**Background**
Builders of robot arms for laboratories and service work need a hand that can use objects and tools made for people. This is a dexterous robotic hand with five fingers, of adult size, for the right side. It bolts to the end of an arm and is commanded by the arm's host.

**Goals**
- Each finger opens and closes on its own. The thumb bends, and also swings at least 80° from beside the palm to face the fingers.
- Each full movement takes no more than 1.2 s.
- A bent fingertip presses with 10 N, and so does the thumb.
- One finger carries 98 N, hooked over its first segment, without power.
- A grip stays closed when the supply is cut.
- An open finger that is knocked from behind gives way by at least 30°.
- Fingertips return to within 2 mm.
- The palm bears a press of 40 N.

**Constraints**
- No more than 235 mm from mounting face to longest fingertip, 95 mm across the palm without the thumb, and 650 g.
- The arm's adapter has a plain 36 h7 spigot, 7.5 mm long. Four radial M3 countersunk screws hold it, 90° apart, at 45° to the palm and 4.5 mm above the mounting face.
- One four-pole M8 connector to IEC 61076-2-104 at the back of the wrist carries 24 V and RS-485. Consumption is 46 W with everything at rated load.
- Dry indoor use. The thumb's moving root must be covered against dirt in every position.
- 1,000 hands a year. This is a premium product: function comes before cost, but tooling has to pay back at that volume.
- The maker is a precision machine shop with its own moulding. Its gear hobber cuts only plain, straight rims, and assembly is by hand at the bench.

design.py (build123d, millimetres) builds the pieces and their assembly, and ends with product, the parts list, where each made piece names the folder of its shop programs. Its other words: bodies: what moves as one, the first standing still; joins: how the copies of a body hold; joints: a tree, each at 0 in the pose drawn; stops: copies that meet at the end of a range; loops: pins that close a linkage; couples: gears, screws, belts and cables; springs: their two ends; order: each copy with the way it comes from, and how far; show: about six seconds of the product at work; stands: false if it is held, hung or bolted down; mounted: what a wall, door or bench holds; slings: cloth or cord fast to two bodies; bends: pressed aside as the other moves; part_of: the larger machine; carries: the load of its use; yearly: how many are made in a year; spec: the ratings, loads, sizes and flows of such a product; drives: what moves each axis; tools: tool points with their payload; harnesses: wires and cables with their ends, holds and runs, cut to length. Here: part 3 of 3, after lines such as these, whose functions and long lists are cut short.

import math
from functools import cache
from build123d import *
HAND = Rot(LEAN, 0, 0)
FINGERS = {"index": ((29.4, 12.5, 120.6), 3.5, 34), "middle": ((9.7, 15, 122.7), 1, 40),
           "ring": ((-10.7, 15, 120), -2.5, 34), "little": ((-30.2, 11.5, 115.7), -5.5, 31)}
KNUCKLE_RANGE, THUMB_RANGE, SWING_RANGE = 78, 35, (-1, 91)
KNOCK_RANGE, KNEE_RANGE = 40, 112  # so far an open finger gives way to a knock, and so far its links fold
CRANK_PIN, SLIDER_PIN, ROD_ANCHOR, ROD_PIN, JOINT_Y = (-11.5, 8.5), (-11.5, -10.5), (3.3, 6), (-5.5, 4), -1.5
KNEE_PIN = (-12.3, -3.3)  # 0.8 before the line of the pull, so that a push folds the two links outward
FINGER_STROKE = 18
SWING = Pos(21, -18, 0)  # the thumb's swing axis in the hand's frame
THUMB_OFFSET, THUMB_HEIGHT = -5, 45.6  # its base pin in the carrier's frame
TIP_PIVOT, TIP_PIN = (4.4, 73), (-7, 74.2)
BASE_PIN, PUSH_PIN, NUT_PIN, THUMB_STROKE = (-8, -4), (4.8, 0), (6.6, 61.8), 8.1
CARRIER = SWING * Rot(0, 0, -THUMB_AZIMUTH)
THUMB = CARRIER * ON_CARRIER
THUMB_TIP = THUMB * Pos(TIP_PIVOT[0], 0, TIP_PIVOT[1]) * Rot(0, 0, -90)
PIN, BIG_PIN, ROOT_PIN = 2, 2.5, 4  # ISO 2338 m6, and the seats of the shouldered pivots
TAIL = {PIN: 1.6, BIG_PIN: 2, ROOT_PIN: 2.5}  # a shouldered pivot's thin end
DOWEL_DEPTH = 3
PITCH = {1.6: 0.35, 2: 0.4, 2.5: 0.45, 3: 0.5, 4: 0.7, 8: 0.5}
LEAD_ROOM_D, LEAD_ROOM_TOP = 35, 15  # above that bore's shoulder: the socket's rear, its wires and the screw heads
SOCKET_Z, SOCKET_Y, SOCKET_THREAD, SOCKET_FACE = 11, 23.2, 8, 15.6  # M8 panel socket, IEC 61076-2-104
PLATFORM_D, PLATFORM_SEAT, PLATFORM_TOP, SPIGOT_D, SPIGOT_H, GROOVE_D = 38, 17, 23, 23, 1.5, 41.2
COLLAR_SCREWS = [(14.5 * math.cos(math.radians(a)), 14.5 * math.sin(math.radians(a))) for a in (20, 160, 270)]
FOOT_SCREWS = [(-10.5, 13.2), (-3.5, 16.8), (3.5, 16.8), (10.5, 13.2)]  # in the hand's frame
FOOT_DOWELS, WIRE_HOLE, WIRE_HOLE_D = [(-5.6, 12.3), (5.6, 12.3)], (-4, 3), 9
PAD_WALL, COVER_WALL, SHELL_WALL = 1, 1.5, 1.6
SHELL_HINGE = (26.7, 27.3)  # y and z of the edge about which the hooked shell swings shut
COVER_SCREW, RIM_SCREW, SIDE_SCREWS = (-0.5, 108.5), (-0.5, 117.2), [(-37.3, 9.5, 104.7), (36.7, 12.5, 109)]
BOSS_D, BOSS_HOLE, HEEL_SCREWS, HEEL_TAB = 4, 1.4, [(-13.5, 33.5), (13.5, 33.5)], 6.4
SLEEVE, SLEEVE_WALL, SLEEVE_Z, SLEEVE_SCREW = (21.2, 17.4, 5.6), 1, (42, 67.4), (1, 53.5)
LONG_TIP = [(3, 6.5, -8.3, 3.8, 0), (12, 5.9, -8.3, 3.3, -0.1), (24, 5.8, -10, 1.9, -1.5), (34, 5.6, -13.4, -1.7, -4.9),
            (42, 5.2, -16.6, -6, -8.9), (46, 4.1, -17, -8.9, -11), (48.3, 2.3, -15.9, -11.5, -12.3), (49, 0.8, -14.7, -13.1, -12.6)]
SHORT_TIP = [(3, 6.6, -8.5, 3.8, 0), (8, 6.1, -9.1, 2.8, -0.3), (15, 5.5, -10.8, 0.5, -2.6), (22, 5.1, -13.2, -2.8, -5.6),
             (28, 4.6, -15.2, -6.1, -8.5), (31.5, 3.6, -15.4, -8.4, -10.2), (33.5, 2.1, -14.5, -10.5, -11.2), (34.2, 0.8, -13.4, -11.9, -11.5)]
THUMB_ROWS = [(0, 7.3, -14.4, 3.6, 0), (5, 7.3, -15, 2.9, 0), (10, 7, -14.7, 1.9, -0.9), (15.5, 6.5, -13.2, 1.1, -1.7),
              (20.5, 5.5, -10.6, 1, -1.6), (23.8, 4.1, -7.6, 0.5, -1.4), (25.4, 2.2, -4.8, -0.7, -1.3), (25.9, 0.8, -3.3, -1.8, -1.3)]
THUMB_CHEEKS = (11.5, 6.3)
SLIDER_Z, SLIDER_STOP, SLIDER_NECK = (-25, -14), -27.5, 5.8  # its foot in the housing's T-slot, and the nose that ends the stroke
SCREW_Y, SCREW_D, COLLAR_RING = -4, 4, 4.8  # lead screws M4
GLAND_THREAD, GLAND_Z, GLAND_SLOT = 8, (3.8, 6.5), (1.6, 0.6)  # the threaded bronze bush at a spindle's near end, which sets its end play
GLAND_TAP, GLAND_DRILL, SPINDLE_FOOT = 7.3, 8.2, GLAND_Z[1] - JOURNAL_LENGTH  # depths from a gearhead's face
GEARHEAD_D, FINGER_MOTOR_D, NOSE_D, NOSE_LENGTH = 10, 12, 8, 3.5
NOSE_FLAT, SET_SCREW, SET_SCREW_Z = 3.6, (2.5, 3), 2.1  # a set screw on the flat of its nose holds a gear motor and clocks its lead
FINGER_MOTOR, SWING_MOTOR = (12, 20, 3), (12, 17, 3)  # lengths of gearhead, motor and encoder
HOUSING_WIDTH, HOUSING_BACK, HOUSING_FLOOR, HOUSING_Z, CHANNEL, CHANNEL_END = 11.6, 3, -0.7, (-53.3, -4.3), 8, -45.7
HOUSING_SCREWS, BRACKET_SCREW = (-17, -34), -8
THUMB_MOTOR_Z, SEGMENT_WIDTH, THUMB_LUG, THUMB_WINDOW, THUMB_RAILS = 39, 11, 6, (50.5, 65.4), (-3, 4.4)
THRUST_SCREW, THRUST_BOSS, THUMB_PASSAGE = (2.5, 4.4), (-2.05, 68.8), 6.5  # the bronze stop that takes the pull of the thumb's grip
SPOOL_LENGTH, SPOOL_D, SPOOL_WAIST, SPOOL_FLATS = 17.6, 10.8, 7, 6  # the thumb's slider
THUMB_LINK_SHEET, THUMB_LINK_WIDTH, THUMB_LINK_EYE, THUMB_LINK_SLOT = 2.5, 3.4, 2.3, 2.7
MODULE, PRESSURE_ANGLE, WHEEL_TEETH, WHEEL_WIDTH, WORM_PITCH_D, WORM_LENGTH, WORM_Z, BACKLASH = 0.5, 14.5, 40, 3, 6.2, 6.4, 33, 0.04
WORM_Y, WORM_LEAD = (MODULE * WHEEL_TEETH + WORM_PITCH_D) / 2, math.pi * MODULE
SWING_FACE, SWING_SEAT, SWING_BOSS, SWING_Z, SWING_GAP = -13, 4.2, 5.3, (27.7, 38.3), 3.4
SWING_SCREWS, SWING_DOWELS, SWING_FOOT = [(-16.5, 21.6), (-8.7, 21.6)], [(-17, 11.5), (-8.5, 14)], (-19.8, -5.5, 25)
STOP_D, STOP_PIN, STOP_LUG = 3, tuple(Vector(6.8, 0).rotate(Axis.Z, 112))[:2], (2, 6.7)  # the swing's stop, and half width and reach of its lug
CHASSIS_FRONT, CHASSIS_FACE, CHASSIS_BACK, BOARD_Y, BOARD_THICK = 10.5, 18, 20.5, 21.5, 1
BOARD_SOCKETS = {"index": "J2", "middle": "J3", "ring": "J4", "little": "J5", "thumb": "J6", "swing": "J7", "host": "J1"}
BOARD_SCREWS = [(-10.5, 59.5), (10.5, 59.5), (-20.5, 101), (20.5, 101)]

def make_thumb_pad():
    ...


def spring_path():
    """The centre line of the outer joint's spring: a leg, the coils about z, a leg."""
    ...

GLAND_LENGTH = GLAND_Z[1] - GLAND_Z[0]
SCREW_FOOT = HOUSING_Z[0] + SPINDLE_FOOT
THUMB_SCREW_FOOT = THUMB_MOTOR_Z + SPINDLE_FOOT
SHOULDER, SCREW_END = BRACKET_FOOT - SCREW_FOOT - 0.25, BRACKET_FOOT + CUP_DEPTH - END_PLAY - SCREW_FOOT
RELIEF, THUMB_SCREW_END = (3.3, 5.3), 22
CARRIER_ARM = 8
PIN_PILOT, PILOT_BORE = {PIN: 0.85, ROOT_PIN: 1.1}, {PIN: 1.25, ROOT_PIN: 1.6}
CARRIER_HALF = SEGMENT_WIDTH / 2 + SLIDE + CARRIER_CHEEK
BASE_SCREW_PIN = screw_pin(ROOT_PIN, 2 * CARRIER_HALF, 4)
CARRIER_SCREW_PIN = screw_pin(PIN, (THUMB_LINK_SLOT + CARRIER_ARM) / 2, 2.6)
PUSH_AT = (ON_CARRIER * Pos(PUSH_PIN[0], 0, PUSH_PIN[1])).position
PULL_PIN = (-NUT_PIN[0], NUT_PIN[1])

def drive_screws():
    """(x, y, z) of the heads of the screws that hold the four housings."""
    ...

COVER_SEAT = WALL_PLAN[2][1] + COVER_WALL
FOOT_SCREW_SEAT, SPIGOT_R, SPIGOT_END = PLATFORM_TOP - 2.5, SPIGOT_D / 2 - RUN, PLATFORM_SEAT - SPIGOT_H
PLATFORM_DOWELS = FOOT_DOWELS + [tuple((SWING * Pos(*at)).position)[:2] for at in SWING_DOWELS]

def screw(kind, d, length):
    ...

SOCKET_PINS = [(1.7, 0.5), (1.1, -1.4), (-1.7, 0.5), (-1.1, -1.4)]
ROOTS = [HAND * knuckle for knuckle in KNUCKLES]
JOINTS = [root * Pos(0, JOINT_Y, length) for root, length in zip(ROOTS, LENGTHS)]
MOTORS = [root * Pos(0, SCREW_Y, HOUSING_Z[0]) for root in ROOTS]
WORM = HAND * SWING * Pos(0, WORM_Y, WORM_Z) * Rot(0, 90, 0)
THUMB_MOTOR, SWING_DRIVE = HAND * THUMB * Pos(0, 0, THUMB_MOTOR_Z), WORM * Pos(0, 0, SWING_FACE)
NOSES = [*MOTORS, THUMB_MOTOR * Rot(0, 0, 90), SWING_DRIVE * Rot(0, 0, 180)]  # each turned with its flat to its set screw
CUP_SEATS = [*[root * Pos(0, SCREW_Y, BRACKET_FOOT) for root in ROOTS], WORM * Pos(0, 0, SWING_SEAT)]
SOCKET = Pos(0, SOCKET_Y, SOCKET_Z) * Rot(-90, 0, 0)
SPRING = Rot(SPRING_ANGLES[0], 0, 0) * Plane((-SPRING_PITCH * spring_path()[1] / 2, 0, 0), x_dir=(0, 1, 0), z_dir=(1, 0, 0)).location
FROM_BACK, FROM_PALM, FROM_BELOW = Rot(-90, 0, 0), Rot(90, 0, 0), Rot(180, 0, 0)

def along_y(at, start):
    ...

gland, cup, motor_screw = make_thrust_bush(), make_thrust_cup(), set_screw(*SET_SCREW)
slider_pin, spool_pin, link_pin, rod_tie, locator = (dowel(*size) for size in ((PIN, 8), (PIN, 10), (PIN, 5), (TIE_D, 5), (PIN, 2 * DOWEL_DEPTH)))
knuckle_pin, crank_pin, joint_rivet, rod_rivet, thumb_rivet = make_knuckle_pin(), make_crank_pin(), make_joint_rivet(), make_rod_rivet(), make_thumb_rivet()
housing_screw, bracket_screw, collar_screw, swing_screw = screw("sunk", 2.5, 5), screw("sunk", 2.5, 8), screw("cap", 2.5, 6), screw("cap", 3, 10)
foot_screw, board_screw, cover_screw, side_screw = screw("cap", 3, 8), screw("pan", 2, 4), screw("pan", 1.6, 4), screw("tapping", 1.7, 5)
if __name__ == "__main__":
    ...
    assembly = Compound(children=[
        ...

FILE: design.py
        HAND * THUMB_TIP * make_thumb_pad(),  # Thumb pad-1
        *[HAND * THUMB * along_y(at, -THUMB_CHEEKS[0] / 2) * FROM_BELOW * thumb_rivet for at in (TIP_PIVOT, TIP_PIN)],  # Thumb rivet
        *[nose * Pos(0, 0, GLAND_Z[0]) * gland for nose in NOSES],  # Thrust bush
        *[nose * along_y((0, SET_SCREW_Z), NOSE_FLAT + SET_SCREW[1]) * motor_screw for nose in NOSES],  # Motor set screw
        *[HAND * Pos(*at, PLATFORM_TOP - DOWEL_DEPTH) * locator for at in PLATFORM_DOWELS],  # Platform dowel
        *[seat * cup for seat in CUP_SEATS],  # Thrust cup
        *[HAND * Pos(x, y - 0.15, z) * FROM_BACK * housing_screw for x, y, z in drive_screws()],  # Housing screw
        *[root * Pos(0, HOUSING_BACK - 0.15, BRACKET_SCREW) * FROM_BACK * bracket_screw for root in ROOTS],  # Bracket screw
        *[Pos(*at, LEAD_ROOM_TOP) * FROM_BELOW * collar_screw for at in COLLAR_SCREWS],  # Collar screw
        *[HAND * SWING * Pos(*at, SWING_Z[0]) * swing_screw for at in SWING_SCREWS],  # Swing screw
        *[HAND * Pos(*at, FOOT_SCREW_SEAT) * FROM_BELOW * foot_screw for at in FOOT_SCREWS],  # Foot screw
        *[HAND * along_y(at, BOARD_Y + BOARD_THICK) * board_screw for at in BOARD_SCREWS],  # Board screw
        *[HAND * along_y(at, CHASSIS_BACK + COVER_WALL) * board_screw for at in HEEL_SCREWS],  # Heel screw
        HAND * Pos(COVER_SCREW[0], COVER_SEAT - COVER_WALL, COVER_SCREW[1]) * FROM_PALM * cover_screw,  # Cover screw-1
        *[HAND * THUMB * Pos(SLEEVE_SCREW[0], side * (SLEEVE[1] / 2 - 1), SLEEVE_SCREW[1]) * Rot(-90 * side, 0, 0) * cover_screw for side in (-1, 1)],  # Sleeve screw
        HAND * Pos(RIM_SCREW[0], CHASSIS_FACE, RIM_SCREW[1]) * FROM_PALM * screw("tapping", 1.7, 6),  # Shell screw-1
        *[HAND * Pos(*at) * FROM_PALM * side_screw for at in SIDE_SCREWS],  # Side screw
    ])


# ================================================================ the product
def at(frame, x=0, y=0, z=0):
    return [round(v, 4) for v in (frame * Pos(x, y, z)).position]


def way(frame, x=0, y=0, z=0):
    return [round(v, 6) for v in (frame * Pos(x, y, z)).position - frame.position]


def put(copies, frame=None, direction=None, travel=25):
    step = {"put": copies if isinstance(copies, list) else [copies]}
    return {**step, "from": way(frame, *Vector(direction).normalized()), "travel": travel} if direction else step


def hinge(name, on, moves, frame, place, axis, **more):
    return {"name": name, "type": "hinge", "on": on, "moves": moves, "at": at(frame, *place), "axis": way(frame, *axis), **more}


def motor_unit(name, n=1):
    return [f"{name} {part}-{n}" for part in ("gearhead", "motor", "encoder", "gearhead shaft")]


def thread(d, start, end, male=False):
    return {"male": male, "d": d, "pitch": PITCH[d], "from": list(start), "to": list(end)}


X, Y, Z, MINUS_X, MINUS_Y, MINUS_Z = (1, 0, 0), (0, 1, 0), (0, 0, 1), (-1, 0, 0), (0, -1, 0), (0, 0, -1)
BLACK, RUBBER, PLASTIC = "black anodised", "#2a2b2e rubber", "#1c1c1e plastic"
STEEL_RIVETS, BRASS_RIVETS = ["Knuckle pin", "Crank pin", "Joint rivet"], ["Rod rivet", "Thumb rivet"]
made = [("aluminium 6061-T6", BLACK, ["Wrist collar", "Thumb sleeve"]),
        ("aluminium 7075-T6", BLACK, ["Drive housing", "Thumb segment", "Chassis"]),
        ("aluminium 7075-T6", "aluminium", ["Wrist platform", "Swing housing"]),
        ("zinc", "#202022 paint", ["Finger segment", "Middle finger segment", "Little finger segment"]),
        ("stainless steel 303", "stainless steel", ["Knuckle bracket", "Finger lead screw", "Thumb lead screw"]),
        ("case-hardening steel 16MnCr5", "steel", ["Worm"]),
        ("case-hardening steel 16MnCr5", "blackened steel", ["Worm wheel"]),
        ("stainless steel 420", "stainless steel", ["Thumb carrier"]),  # from tempered bar, 1.4021 QT800
        ("stainless steel 420", "nickel", ["Thumb base pin", "Carrier pin"]),  # the same bar, with electroless nickel against galling
        ("stainless steel 304", "stainless steel", ["Coupling rod", "Middle coupling rod", "Little coupling rod", "Thumb base link", "Thumb tip link"]),
        ("spring steel", "blackened steel", ["Joint spring"]),
        ("acetal (POM)", PLASTIC, ["Joint bush"]),
        ("free-cutting steel 11SMnPb30", "blackened steel", ["Short link", "Forked link"]),
        ("brass C360", "brass", ["Finger slider", "Thumb slider"]),
        ("phosphor bronze", "bronze", ["Knuckle bush", "Thumb bush", "Upper swing bush", "Lower swing bush", "Thrust cup", "Thrust bush", "Thrust screw"]),
        ("PA6-GF30", PLASTIC, ["Fingertip", "Little fingertip", "Thumb tip", "Palm cover"]),
        ("PC-ABS", PLASTIC, ["Heel cover", "Knuckle rim"]),
        ("PC-ABS", "#f2f2f5 plastic", ["Back shell"]),
        ("silicone", RUBBER, ["Finger pad", "Little finger pad", "Thumb pad", "Palm pad", "Thumb boot"]),
        ("FR4", "green", ["Control board"]),
        ("stainless steel 304", "stainless steel", STEEL_RIVETS),  # from cold-drawn bar
        ("brass C260", "nickel", BRASS_RIVETS)]  # these run in stainless steel
pieces = {name: {"folder": name.lower().replace(" ", "_"), "material": material, "finish": finish} for material, finish, names in made for name in names}
pieces["Joint spring"]["flexible"] = True
pieces["Finger lead screw"]["threads"] = [thread(SCREW_D, (0, 0, SHOULDER), (0, 0, RELIEF[1]), True)]
pieces["Thumb lead screw"]["threads"] = [thread(SCREW_D, (0, 0, THUMB_SCREW_END), (0, 0, RELIEF[1]), True)]

pieces["Finger slider"]["threads"] = [thread(SCREW_D, (0, SCREW_Y, SLIDER_Z[1]), (0, SCREW_Y, SLIDER_Z[0]))]
pieces["Thumb slider"]["threads"] = [thread(SCREW_D, (SPOOL_FLATS / 2, 0, 0), (-SPOOL_FLATS / 2, 0, 0))]
pieces["Thrust bush"]["threads"] = [thread(GLAND_THREAD, (0, 0, 0), (0, 0, GLAND_LENGTH), True)]
pieces["Thrust screw"]["threads"] = [thread(THRUST_SCREW[0], (0, 0, 0), (0, 0, THRUST_SCREW[1]), True)]
for name, mouth, inward in (("Drive housing", (0, SCREW_Y, HOUSING_Z[0]), Z), ("Thumb segment", (0, 0, THUMB_MOTOR_Z), Z), ("Swing housing", (SWING_FACE, WORM_Y, WORM_Z), X)):
    pieces[name]["threads"] = [thread(GLAND_THREAD, *(Vector(mouth) + Vector(inward) * depth for depth in (NOSE_LENGTH + 0.1, GLAND_TAP)))]
pieces["Thumb segment"]["threads"].append(thread(THRUST_SCREW[0], (0, 0, THRUST_BOSS[1]), (0, 0, THUMB_WINDOW[1])))
for name, d, profile in (("Thumb base pin", ROOT_PIN, BASE_SCREW_PIN), ("Carrier pin", PIN, CARRIER_SCREW_PIN)):
    pieces[name]["threads"] = [thread(TAIL[d], (0, 0, profile[-3][1] + PIN_PILOT[d]), (0, 0, profile[-1][1]), True)]
pieces["Thumb carrier"]["threads"] = [
    thread(TAIL[ROOT_PIN], *((0, y, THUMB_HEIGHT) for y in (THUMB_OFFSET + CARRIER_HALF + PILOT_BORE[ROOT_PIN], STOP_LUG[1]))),
    thread(TAIL[PIN], *((PUSH_AT.X, THUMB_OFFSET + y, PUSH_AT.Z) for y in (THUMB_LINK_SLOT / 2 + PILOT_BORE[PIN], CARRIER_ARM / 2)))]
for name in STEEL_RIVETS + BRASS_RIVETS:
    pieces[name]["set"] = True
# Threads in metal, the thrust bushes and the socket get medium thread lock; the heel screws, which clamp PC-ABS, have a dry nylon patch.
pieces |= {name: {"bought": article} for name, article in {
    "Slider pin": "ISO2338 2x8", "Thumb slider pin": "ISO2338 2x10", "Link pin": "ISO2338 2x5", "Rod tie": "ISO2338 1x5", "Shaft clip": "DIN6799 3.2",
    "Stop pin": "ISO2338 3x6", "Platform dowel": "ISO2338 2x6", "Motor set screw": "ISO4026 M2.5x3",
    "Housing screw": "ISO10642 M2.5x5", "Bracket screw": "ISO10642 M2.5x8", "Collar screw": "ISO4762 M2.5x6", "Swing screw": "ISO4762 M3x10",
    "Foot screw": "ISO4762 M3x8", "Board screw": "ISO7045 M2x4", "Heel screw": "ISO7045 M2x4", "Cover screw": "ISO7045 M1.6x4",
    "Sleeve screw": "ISO7045 M1.6x4", "Shell screw": "TAPPING 1.7x6", "Side screw": "TAPPING 1.7x5"}.items()}
for name in ("Cover screw", "Sleeve screw", "Shell screw"):
    pieces[name]["finish"] = "stainless steel"
pieces["Wrist socket"] = {"bought": "M8 panel connector, 4 poles, 30 V 4 A, solder cups, M8x0.5 fixing thread", "finish": "nickel", "material": "brass", "grams": 7,
                          "threads": [thread(SOCKET_THREAD, (0, 0, 0), (0, 0, -5), True)]}
for name, article, grams in (
        ("Finger", "coreless gear motor 1220, 24 V 6 W, 18 ohm 0.2 mH, 38000 rpm free, planetary gearhead 18:1 with 2 mm hexagon shaft, magnetic encoder", (5.5, 11, 0.6, 0.3)),
        ("Thumb", "coreless gear motor 1020, 24 V 3 W, 35 ohm 0.4 mH, 40000 rpm free, planetary gearhead 42:1 with 2 mm hexagon shaft, magnetic encoder", (5.5, 7.5, 0.6, 0.3)),
        ("Swing", "coreless gear motor 1217, 24 V 5 W, 21 ohm 0.22 mH, 42000 rpm free, planetary gearhead 49:1 with 2 mm hexagon shaft, magnetic encoder", (5.5, 9.4, 0.6, 0.3))):
    for part, finish, mass in zip(("gearhead", "motor", "encoder", "gearhead shaft"), ("blackened steel", "nickel", "black plastic", "steel"), grams):
        pieces[f"{name} {part}"] = {"bought": article, "finish": finish, "grams": mass}

bodies, joins, joints, loops, couples, springs, drives, tools, order = {"palm": ["Chassis-1"]}, [], [], [], [], [], [], [], []
stops = []
FINGER_COPIES = [("Finger segment-1", "Coupling rod-1", "Coupling rod-2", "Fingertip-1", "Finger pad-1"),
                 ("Middle finger segment-1", "Middle coupling rod-1", "Middle coupling rod-2", "Fingertip-2", "Finger pad-2"),
                 ("Finger segment-2", "Coupling rod-3", "Coupling rod-4", "Fingertip-3", "Finger pad-3"),
                 ("Little finger segment-1", "Little coupling rod-1", "Little coupling rod-2", "Little fingertip-1", "Little finger pad-1")]
SPRING_ENDS = [tuple(edge @ end) for edge, end in zip(spring_path()[0][::2], (0, 1))]
for n, (name, root, joint, (first, rod_a, rod_b, core, rubber)) in enumerate(zip(FINGERS, ROOTS, JOINTS, FINGER_COPIES), 1):
    a, b = 2 * n - 1, 2 * n
    bodies |= {f"{name} first segment": [first, f"Knuckle pin-{n}", f"Crank pin-{n}", f"Joint rivet-{n}", f"Joint spring-{n}"],
               f"{name} outer segment": [core, rubber, f"Joint bush-{n}"],
               f"{name} rods": [rod_a, rod_b, f"Rod tie-{n}", f"Rod rivet-{a}", f"Rod rivet-{b}"],
               f"{name} slider": [f"Finger slider-{n}", f"Slider pin-{n}"],
               f"{name} link": [f"Short link-{n}"], f"{name} fork": [f"Forked link-{n}", f"Link pin-{n}"],
               f"{name} screw": [f"Finger lead screw-{n}", f"Finger gearhead shaft-{n}"]}
    joins += [[*pair, "press"] for pair in (
        (f"Slider pin-{n}", f"Finger slider-{n}"), (f"Link pin-{n}", f"Forked link-{n}"), (f"Thrust cup-{n}", f"Knuckle bracket-{n}"), (f"Joint bush-{n}", core))]
    joins += [[*pair, "stake"] for pair in (
        (f"Knuckle pin-{n}", first), (f"Crank pin-{n}", first), (f"Joint rivet-{n}", first), (f"Rod rivet-{a}", rod_b), (f"Rod rivet-{b}", rod_a))]
    # the pull of a grip goes into the thrust cup, a push into the thrust bush: neither reaches the gearhead
    # the silicone is moulded onto a primed core; the tie is a stainless pin, laser-welded; the knuckle's bush is set in retaining compound
    joins += [[rubber, core, "overmould"], [f"Rod tie-{n}", rod_a, "weld"], [f"Rod tie-{n}", rod_b, "weld"], [f"Knuckle bush-{n}", f"Knuckle bracket-{n}", "glue"]]
    joints += [hinge(f"{name} knuckle", "palm", f"{name} first segment", root, (0, 0, 0), X, range=[0, KNUCKLE_RANGE], after={f"{name} knee": 0}),
               hinge(f"{name} outer joint", f"{name} first segment", f"{name} outer segment", joint, (0, 0, 0), X),
               hinge(f"{name} rods", "palm", f"{name} rods", root, (0, *ROD_ANCHOR), X),
               {"name": f"{name} slider", "type": "slide", "on": "palm", "moves": f"{name} slider", "at": at(root, 0, SCREW_Y, sum(SLIDER_Z) / 2),
                "axis": way(root, *MINUS_Z), "range": [0, FINGER_STROKE]},
               hinge(f"{name} link", f"{name} slider", f"{name} link", root, (0, *SLIDER_PIN), X),
               # the joint spring opens the finger and so keeps the knee straight; a knock on the finger's back folds it
               hinge(f"{name} knee", f"{name} link", f"{name} fork", root, (0, *KNEE_PIN), MINUS_X, range=[0, KNEE_RANGE], holds_by="load",
                     after={f"{name} knuckle": KNOCK_RANGE}),
               hinge(f"{name} screw", "palm", f"{name} screw", root, (0, SCREW_Y, SCREW_FOOT + 1), Z)]
    stops.append({"joint": f"{name} knee", "at": 0, "between": [f"Forked link-{n}", f"Short link-{n}"]})
    loops += [{"between": [f"{name} fork", f"{name} first segment"], "at": at(root, 0, *CRANK_PIN), "axis": way(root, *X)},
              {"between": [f"{name} rods", f"{name} outer segment"], "at": at(joint, 0, *ROD_PIN), "axis": way(root, *X)}]
    couples.append({"follows": f"{name} screw", "drive": f"{name} slider", "ratio": 360 / PITCH[SCREW_D], "between": [f"Finger lead screw-{n}", f"Finger slider-{n}"]})
    springs.append({"copy": f"Joint spring-{n}", "from": [f"{name} first segment", at(joint * SPRING, *SPRING_ENDS[0])],
                    "to": [f"{name} outer segment", at(joint * SPRING, *SPRING_ENDS[1])]})
    # 2 mN m at 28000 rpm (3.2 at its limit) x 18 x 0.81, less the friction of greased thread, cup and T-slot, pulls 60 N (97) on a lever of 10.3 to 14.4 mm
    drives.append({"joint": f"{name} knuckle", "by": [f"Finger gearhead-{n}", f"Finger gearhead shaft-{n}"], "rated": 0.62, "peak": 1, "speed": 78})
    end = (SHORT_TIP if name == "little" else LONG_TIP)[4]
    tools.append({"on": rubber, "at": at(joint, 0, end[2], end[0]), "payload_kg": 0.45})
    # sliders, spindles, thrust bushes and the socket are screwed home along these ways, and the pads are moulded in place
    order += [{"group": f"{name} spindle", "steps": [put(f"Finger lead screw-{n}"), put(f"Finger slider-{n}", root, Z)]},
              {"group": f"{name} rod pair", "steps": [put(rod_b), put(f"Rod tie-{n}", root, X), put(rod_a, root, X)]},
              {"group": f"{name} bracket", "steps": [put(f"Knuckle bracket-{n}"), put(f"Knuckle bush-{n}", root, X), put(f"Thrust cup-{n}", root, MINUS_Z),
                                                     put(f"@{name} rod pair", root, Z), put(f"Rod rivet-{a}", root, X)]},
              {"group": f"{name} links", "steps": [put(f"Forked link-{n}"), put(f"Short link-{n}", root, MINUS_Z), put(f"Link pin-{n}", root, X)]},
              {"group": f"{name} tip", "steps": [put(core), put(rubber, root, MINUS_Y), put(f"Joint spring-{n}", root, MINUS_Z), put(f"Joint bush-{n}", root, X)]},
              {"group": f"{name} finger", "steps": [
                  put(f"Drive housing-{n}"), put(f"@{name} spindle", root, Z, 45), put(f"@{name} bracket", root, Z), put(f"Bracket screw-{n}", root, Y),
                  put(f"Thrust bush-{n}", root, MINUS_Z), put(first, root, (0, -0.05, 1), 55), put(f"Knuckle pin-{n}", root, X),
                  put(f"@{name} tip", root, Z), put(f"Joint rivet-{n}", root, X), put(f"Rod rivet-{b}", root, MINUS_X),
                  put(f"@{name} links", root, MINUS_Y), put([f"Crank pin-{n}", f"Slider pin-{n}"], root, X),
                  put(motor_unit("Finger", n), root, MINUS_Z), put(f"Motor set screw-{n}", root, Y)]}]

thumb, carrier = HAND * THUMB, HAND * CARRIER
bodies |= {"thumb carrier": ["Thumb carrier-1", "Worm wheel-1", "Shaft clip-1", "Thumb base pin-1", "Carrier pin-1"],
           "worm": ["Worm-1", "Swing gearhead shaft-1"],
           "thumb first segment": ["Thumb segment-1", "Thumb bush-1", *motor_unit("Thumb")[:3], "Thrust bush-5", "Thrust screw-1", "Motor set screw-5",
                                   "Thumb sleeve-1", "Sleeve screw-1", "Sleeve screw-2"],
           "thumb screw": ["Thumb lead screw-1", "Thumb gearhead shaft-1"],
           "thumb slider": ["Thumb slider-1", "Thumb slider pin-1", "Thumb slider pin-2"],
           "thumb base link": ["Thumb base link-1"], "thumb tip link": ["Thumb tip link-1"],
           "thumb tip": ["Thumb tip-1", "Thumb pad-1", "Thumb rivet-1", "Thumb rivet-2"]}
joins += [[*pair, "press"] for pair in (
    ("Thumb carrier-1", "Worm wheel-1"), ("Stop pin-1", "Swing housing-1"),
    ("Upper swing bush-1", "Swing housing-1"), ("Lower swing bush-1", "Swing housing-1"), ("Thrust cup-5", "Swing housing-1"),
    ("Thumb slider pin-1", "Thumb slider-1"), ("Thumb slider pin-2", "Thumb slider-1"), *[(f"Platform dowel-{n}", "Wrist platform-1") for n in (1, 2, 3, 4)])]
joins += [["Thumb rivet-1", "Thumb tip-1", "stake"], ["Thumb rivet-2", "Thumb tip-1", "stake"], ["Thumb bush-1", "Thumb segment-1", "glue"]]
joins += [["Thumb pad-1", "Thumb tip-1", "overmould"], ["Knuckle rim-1", "Back shell-1", "glue"],
          ["Palm pad-1", "Palm cover-1", "overmould"], ["Thumb boot-1", "Thumb sleeve-1", "glue"],
          ["Thumb boot-1", "Palm pad-1", "glue"]]  # RTV silicone adhesive under the boot's stretched mouth and in its hem, solvent adhesive for the rim


def pin_at(pin):
    return pin[0], 0, pin[1]


joints += [hinge("thumb swing", "palm", "thumb carrier", carrier, (0, 0, WORM_Z), MINUS_Z, range=list(SWING_RANGE)),
           hinge("worm", "palm", "worm", WORM, (0, 0, 0), Z),
           hinge("thumb bend", "thumb carrier", "thumb first segment", thumb, pin_at(BASE_PIN), MINUS_Y, range=[0, THUMB_RANGE]),
           hinge("thumb tip joint", "thumb first segment", "thumb tip", thumb, pin_at(TIP_PIVOT), MINUS_Y),
           {"name": "thumb slider", "type": "slide", "on": "thumb first segment", "moves": "thumb slider", "at": at(thumb, 0, 0, NUT_PIN[1]),
            "axis": way(thumb, *MINUS_Z), "range": [0, THUMB_STROKE]},
           hinge("thumb base link", "thumb slider", "thumb base link", thumb, pin_at(NUT_PIN), MINUS_Y),
           hinge("thumb tip link", "thumb slider", "thumb tip link", thumb, pin_at(PULL_PIN), MINUS_Y),
           hinge("thumb screw", "thumb first segment", "thumb screw", thumb, (0, 0, THUMB_SCREW_FOOT + 1), Z)]
stops += [{"joint": "thumb swing", "at": end, "between": ["Thumb carrier-1", "Stop pin-1"]} for end in SWING_RANGE]
loops += [{"between": ["thumb base link", "thumb carrier"], "at": at(thumb, *pin_at(PUSH_PIN)), "axis": way(thumb, *Y)},
          {"between": ["thumb tip link", "thumb tip"], "at": at(thumb, *pin_at(TIP_PIN)), "axis": way(thumb, *Y)}]
couples += [{"follows": "thumb screw", "drive": "thumb slider", "ratio": 360 / PITCH[SCREW_D], "between": ["Thumb lead screw-1", "Thumb slider-1"]},
            {"follows": "worm", "drive": "thumb swing", "ratio": -WHEEL_TEETH, "between": ["Worm-1", "Worm wheel-1"]}]
# bend: 1 mN m at 29000 rpm (1.5 at its limit) x 42 x 0.8 gives 80 N (120) on a lever of 12.8 mm
# swing: 1.5 mN m at 31000 rpm (2 at its limit) x 49 x 0.8 x 40 x 0.29 for the worm with its bearings, less 0.07 N m in the shaft's bushes and 0.05 for the boot
drives += [{"joint": "thumb bend", "by": ["Thumb gearhead-1", "Thumb gearhead shaft-1"], "rated": 1, "peak": 1.5, "speed": 35},
           {"joint": "thumb swing", "by": ["Swing gearhead-1", "Swing gearhead shaft-1"], "rated": 0.55, "peak": 0.75, "speed": 90}]
tools.append({"on": "Thumb pad-1", "at": at(HAND * THUMB_TIP, 0, THUMB_ROWS[3][2], THUMB_ROWS[3][0]), "payload_kg": 1})
order += [{"group": "thumb end", "steps": [put("Thumb tip-1"), put("Thumb pad-1", thumb, MINUS_X)]},
          {"group": "thumb", "steps": [put("Thumb segment-1"), put("Thumb bush-1", thumb, MINUS_Y),
                                       {"put": ["Thumb slider-1"], "turn": {"at": at(thumb, 0, 0, NUT_PIN[1]), "axis": way(thumb, *X), "angle": 90},
                                        "path": [way(thumb, 0, 0, -3.8), way(thumb, 25, 0, 0)]},
                                       put("Thumb lead screw-1", thumb, MINUS_Z, 80), put("Thrust bush-5", thumb, MINUS_Z, 60), put("Thrust screw-1", thumb, Z),
                                       {"put": motor_unit("Thumb"), "path": [way(thumb, 0, 0, -5.55), way(thumb, 30, 0, 0)]}, put("Motor set screw-5", thumb, MINUS_X),
                                       put("Thumb base link-1", thumb, X), put("Thumb tip link-1", thumb, MINUS_X),
                                       put(["Thumb slider pin-1", "Thumb slider pin-2"], thumb, Y), put("Thumb sleeve-1", thumb, Z, 45),
                                       put("Sleeve screw-1", thumb, MINUS_Y), put("Sleeve screw-2", thumb, Y),
                                       put("@thumb end", thumb, Z), put(["Thumb rivet-1", "Thumb rivet-2"], thumb, MINUS_Y)]},
          {"group": "swing drive", "steps": [put("Swing housing-1"), put("Upper swing bush-1", HAND, Z), put("Lower swing bush-1", HAND, MINUS_Z),
                                             put("Stop pin-1", HAND, Z), put("Thrust cup-5", HAND, MINUS_X, 35), put("Worm-1", HAND, MINUS_X, 35),
                                             put("Thrust bush-6", HAND, MINUS_X), put(motor_unit("Swing"), HAND, MINUS_X), put("Motor set screw-6", HAND, MINUS_Y),
                                             put("Worm wheel-1", HAND, MINUS_Y), put("Thumb carrier-1", HAND, Z), put("Shaft clip-1", carrier, MINUS_Y)]},
          {"group": "wrist", "steps": [put("Wrist collar-1"), put("Wrist socket-1", SOCKET, Z)]},
          {"group": "palm front", "steps": [put("Palm cover-1"), put("Palm pad-1", HAND, MINUS_Y, 40)]},
          {"group": "back", "steps": [put("Back shell-1"), put("Knuckle rim-1", HAND, Z)]},
          put("Wrist platform-1"), put([f"Platform dowel-{n}" for n in (1, 2, 3, 4)], HAND, Z),
          put("Chassis-1", HAND, Z), put([f"Foot screw-{n}" for n in (1, 2, 3, 4)], HAND, MINUS_Z),
          put("@wrist", Location(), MINUS_Z), put([f"Collar screw-{n}" for n in (1, 2, 3)], Location(), MINUS_Z, 30),
          {"put": ["@swing drive"], "path": [way(HAND, 0, 0, DOWEL_DEPTH + 1), way(HAND, 0, -40, 0)]}, put(["Swing screw-1", "Swing screw-2"], HAND, Z, 110)]
for n, (name, root) in enumerate(zip(FINGERS, ROOTS), 1):
    order += [put(f"@{name} finger", root, Z, 95), put([f"Housing screw-{2 * n - 1}", f"Housing screw-{2 * n}"], HAND, Y)]
order += [put("Control board-1", HAND, Y), put([f"Board screw-{n}" for n in (1, 2, 3, 4)], HAND, Y),
          {"put": ["@palm front"], "path": [way(HAND, 0, 0, 1.3), way(HAND, 0, -8.2, 0), way(HAND, 2, -2.4, 0.6), way(HAND, 0, -45, 0)]},
          put("Cover screw-1", HAND, MINUS_Y, 40),
          put("@thumb", thumb, Z, 60), put(["Thumb base pin-1", "Carrier pin-1"], thumb, MINUS_Y),
          {"put": ["Thumb boot-1"], "along": "Thumb sleeve-1"},  # drawn down over the thumb like a stocking, and its hem buttoned into the palm
          put("Heel cover-1", Location(), Y, 40), put(["Heel screw-1", "Heel screw-2"], HAND, Y),
          {"put": ["@back"], "turn": {"at": at(HAND, 0, *SHELL_HINGE), "axis": way(HAND, *MINUS_X), "angle": 10}, "path": [way(HAND, 0, 0, 2.1), way(HAND, 0, 40, 0)]},
          put(["Shell screw-1", "Side screw-1", "Side screw-2"], HAND, MINUS_Y, 40)]

# Rails: 24 V from the host through the wrist socket to J1 (3 A) and a 3.15 A fuse: 1.9 A with all drives at their rated load, 2.9 A with all at their limits;
# 3.3 V, 0.1 A from the board's converter. The controller pulses the bridges at 100 kHz and holds the mean current of a finger's motor to 0.56 A,
# the thumb's to 0.28 A and the swing's to 0.4 A; the ripple then crests at 0.71, 0.36 and 0.53 A, under the bridges' trips of 0.92, 0.49 and 0.7 A.
# A grip closes at these limits, with 11 N in a pinch and 11 N at the thumb, and is then held by the screws without current.
# Each motor hangs on 24 V through a DRV8870 of its own, each encoder on 3.3 V and two inputs of the controller, through one six-wire lead:
# index J2, middle J3, ring J4, little J5, thumb bend J6, swing J7. The host's RS-485 comes in on J1 too.
# There are no brakes or fans: screws and worm lock themselves. The host's stop button cuts the 24 V, and with it all drives;
# the controller sees the rail fall and stores the six counts from its reservoir, so a grip is kept and known at the next start.
# Each axis finds its zero once, at a third of its current, on a metal stop: the sliders at their open ends, the swing on its stop pin.
MOTOR_AMPS = {**dict.fromkeys(FINGERS, 0.35), "thumb": 0.19, "swing": 0.3}


def in_hand(*points):
    return [at(HAND, *point) for point in points]


def motor_lead(name, encoder, frame, place, out, row, run, after="Control board-1", **more):
    nets = [(f"{name.upper()}_M1", "red", MOTOR_AMPS[name]), (f"{name.upper()}_M2", "black", MOTOR_AMPS[name]), ("GND", "green", 0.01), ("+3V3", "blue", 0.01),
            (f"{name.upper()}_A", "yellow", 0.001), (f"{name.upper()}_B", "white", 0.001)]
    # the six plugs are alike and polarised: their marker sleeves and lengths tell them apart, no key does
    return {"name": f"{name.capitalize()} lead", "after": after, "runs": [["motor", *run, "board"]], **more,
            "ends": {"motor": {"on": encoder, "by": "lead", "at": at(frame, *place), "out": way(frame, *out), "row": way(frame, *row), "pitch": 0.8},
                     "board": {"board": "Control board-1", "ref": BOARD_SOCKETS[name], "keyed": "by a marker sleeve with its socket's number"}},
            "wires": [[net, f"motor.{k}", f"board.{k}", f"AWG30 silicone {colour}", amps] for k, (net, colour, amps) in enumerate(nets, 1)]}


FINGER_LEADS = [(22, (22, 20, 37.5)), (21, (6, 22.5, 38.5)), (23, (-6.5, 23, 36.5)), (26, (-21, 19, 33))]  # length, a point on the way
harnesses = [motor_lead(name, f"Finger encoder-{n}", motor, (0, GEARHEAD_D / 2, 1.5 - sum(FINGER_MOTOR)), Y, MINUS_X, [length, *in_hand(point)])
             for n, (name, motor, (length, point)) in enumerate(zip(FINGERS, MOTORS, FINGER_LEADS), 1)]
harnesses += [
    motor_lead("swing", "Swing encoder-1", SWING_DRIVE, (-GEARHEAD_D / 2, 0, 1.5 - sum(SWING_MOTOR)), MINUS_X, Y,
               [62, *in_hand((-24, -5, 48), (-32, 2, 58), (-33.5, 12, 64), (-29, 21, 68))]),
    motor_lead("thumb", "Thumb encoder-1", THUMB_MOTOR, (-3, 4, 1.5 - sum(FINGER_MOTOR)), (-0.6, 0.8, 0), (0.8, 0.6, 0),
               [55, *in_hand((19, -11, 55), (17, -4, 52), (22, -1, 49), (30, 2, 49)), "tie", 31, *in_hand((33, 11, 66), (30.5, 19.5, 68))], "@thumb",
               holds={"tie": {"tie": "Finger gearhead-1", "at": at(MOTORS[0], 7.3, 0, -9), "along": way(MOTORS[0], *Z)}}),
    {"name": "Host lead", "after": "Control board-1",
     "ends": {"socket": {"on": "Wrist socket-1", "by": "solder", "at": at(SOCKET, 0, 0, -9), "out": way(SOCKET, *MINUS_Z),
                         "pins": {str(k): at(SOCKET, *pin, -9) for k, pin in enumerate(SOCKET_PINS, 1)}},
              "board": {"board": "Control board-1", "ref": BOARD_SOCKETS["host"]}},
     "runs": [{"via": ["socket", 55, *in_hand((*WIRE_HOLE, 20), (-0.5, 5, 30), (0.7, 12, 33)), "board"], "cover": "sleeve"}],
     # poles as in IEC 61076-2-104: 1 brown plus, 3 blue minus
     "wires": [[net, f"socket.{pole}", pin, wire, amps] for net, pole, pin, wire, amps in (
         ("+24V_IN", 1, "board.1", "AWG24 PTFE brown", 1.9), ("GND", 3, "board.2", "AWG24 PTFE blue", 1.9),
         ("RS485_A", 2, "board.3", "AWG26 PTFE white", 0.03), ("RS485_B", 4, "board.4", "AWG26 PTFE black", 0.03))]}]


def pose(index=0, middle=0, ring=0, little=0, swing=0, bend=0, seconds=1):
    angles = {f"{name} knuckle": angle for name, angle in zip(FINGERS, (index, middle, ring, little))}
    straight = {f"{name} knee": 0 for name in FINGERS}
    return {"move": {**angles, **straight, "thumb swing": swing, "thumb bend": bend}, "seconds": seconds}


product = {
    "name": "Five-finger dexterous robot hand, right",
    "yearly": 1000,
    "pieces": pieces, "bodies": bodies, "joins": joins, "joints": joints, "stops": stops, "loops": loops, "couples": couples, "springs": springs,
    "drives": drives, "tools": tools, "order": order, "harnesses": harnesses,
    # the boot is a skin of Shore 20 silicone, not cloth; its front folds close as the hidden one opens,
    # and with the thumb swung and bent its tautest line stretches by 23 %, which takes 0.05 N m
    "slings": [["Thumb boot-1", "palm", "thumb first segment"]],
    "bends": [["Thumb boot-1", other] for other in ("Thumb carrier-1", "Carrier pin-1", "Thumb base link-1")],
    "show": [pose(78, 78, 78, 78), pose(), pose(swing=20, bend=35), pose(swing=90), pose(38, 10, 5, 0, 58, 10, 0.6), pose(38, 40, 50, 60, 85, 8, 0.8), pose()],
    "stands": False, "mounted": ["Wrist collar-1"], "part_of": "robot arm",
    "carries": [{"on": ["Palm pad-1"], "newtons": 40, "way": way(HAND, *Y)}],
    "spec": {"grams": 545, "volts": 24, "watts": 46, "size": [None, None, 210],
             "loads": [{"on": "Middle finger segment-1", "newtons": 98, "way": way(ROOTS[1], *Y), "at": at(ROOTS[1], 0, -11, 24)},
                       {"on": "Finger pad-1", "newtons": 10, "way": way(ROOTS[0], *Y), "at": tools[0]["at"]},
                       {"on": "Thumb pad-1", "newtons": 10, "way": way(thumb, *X), "at": tools[4]["at"]}]},
}
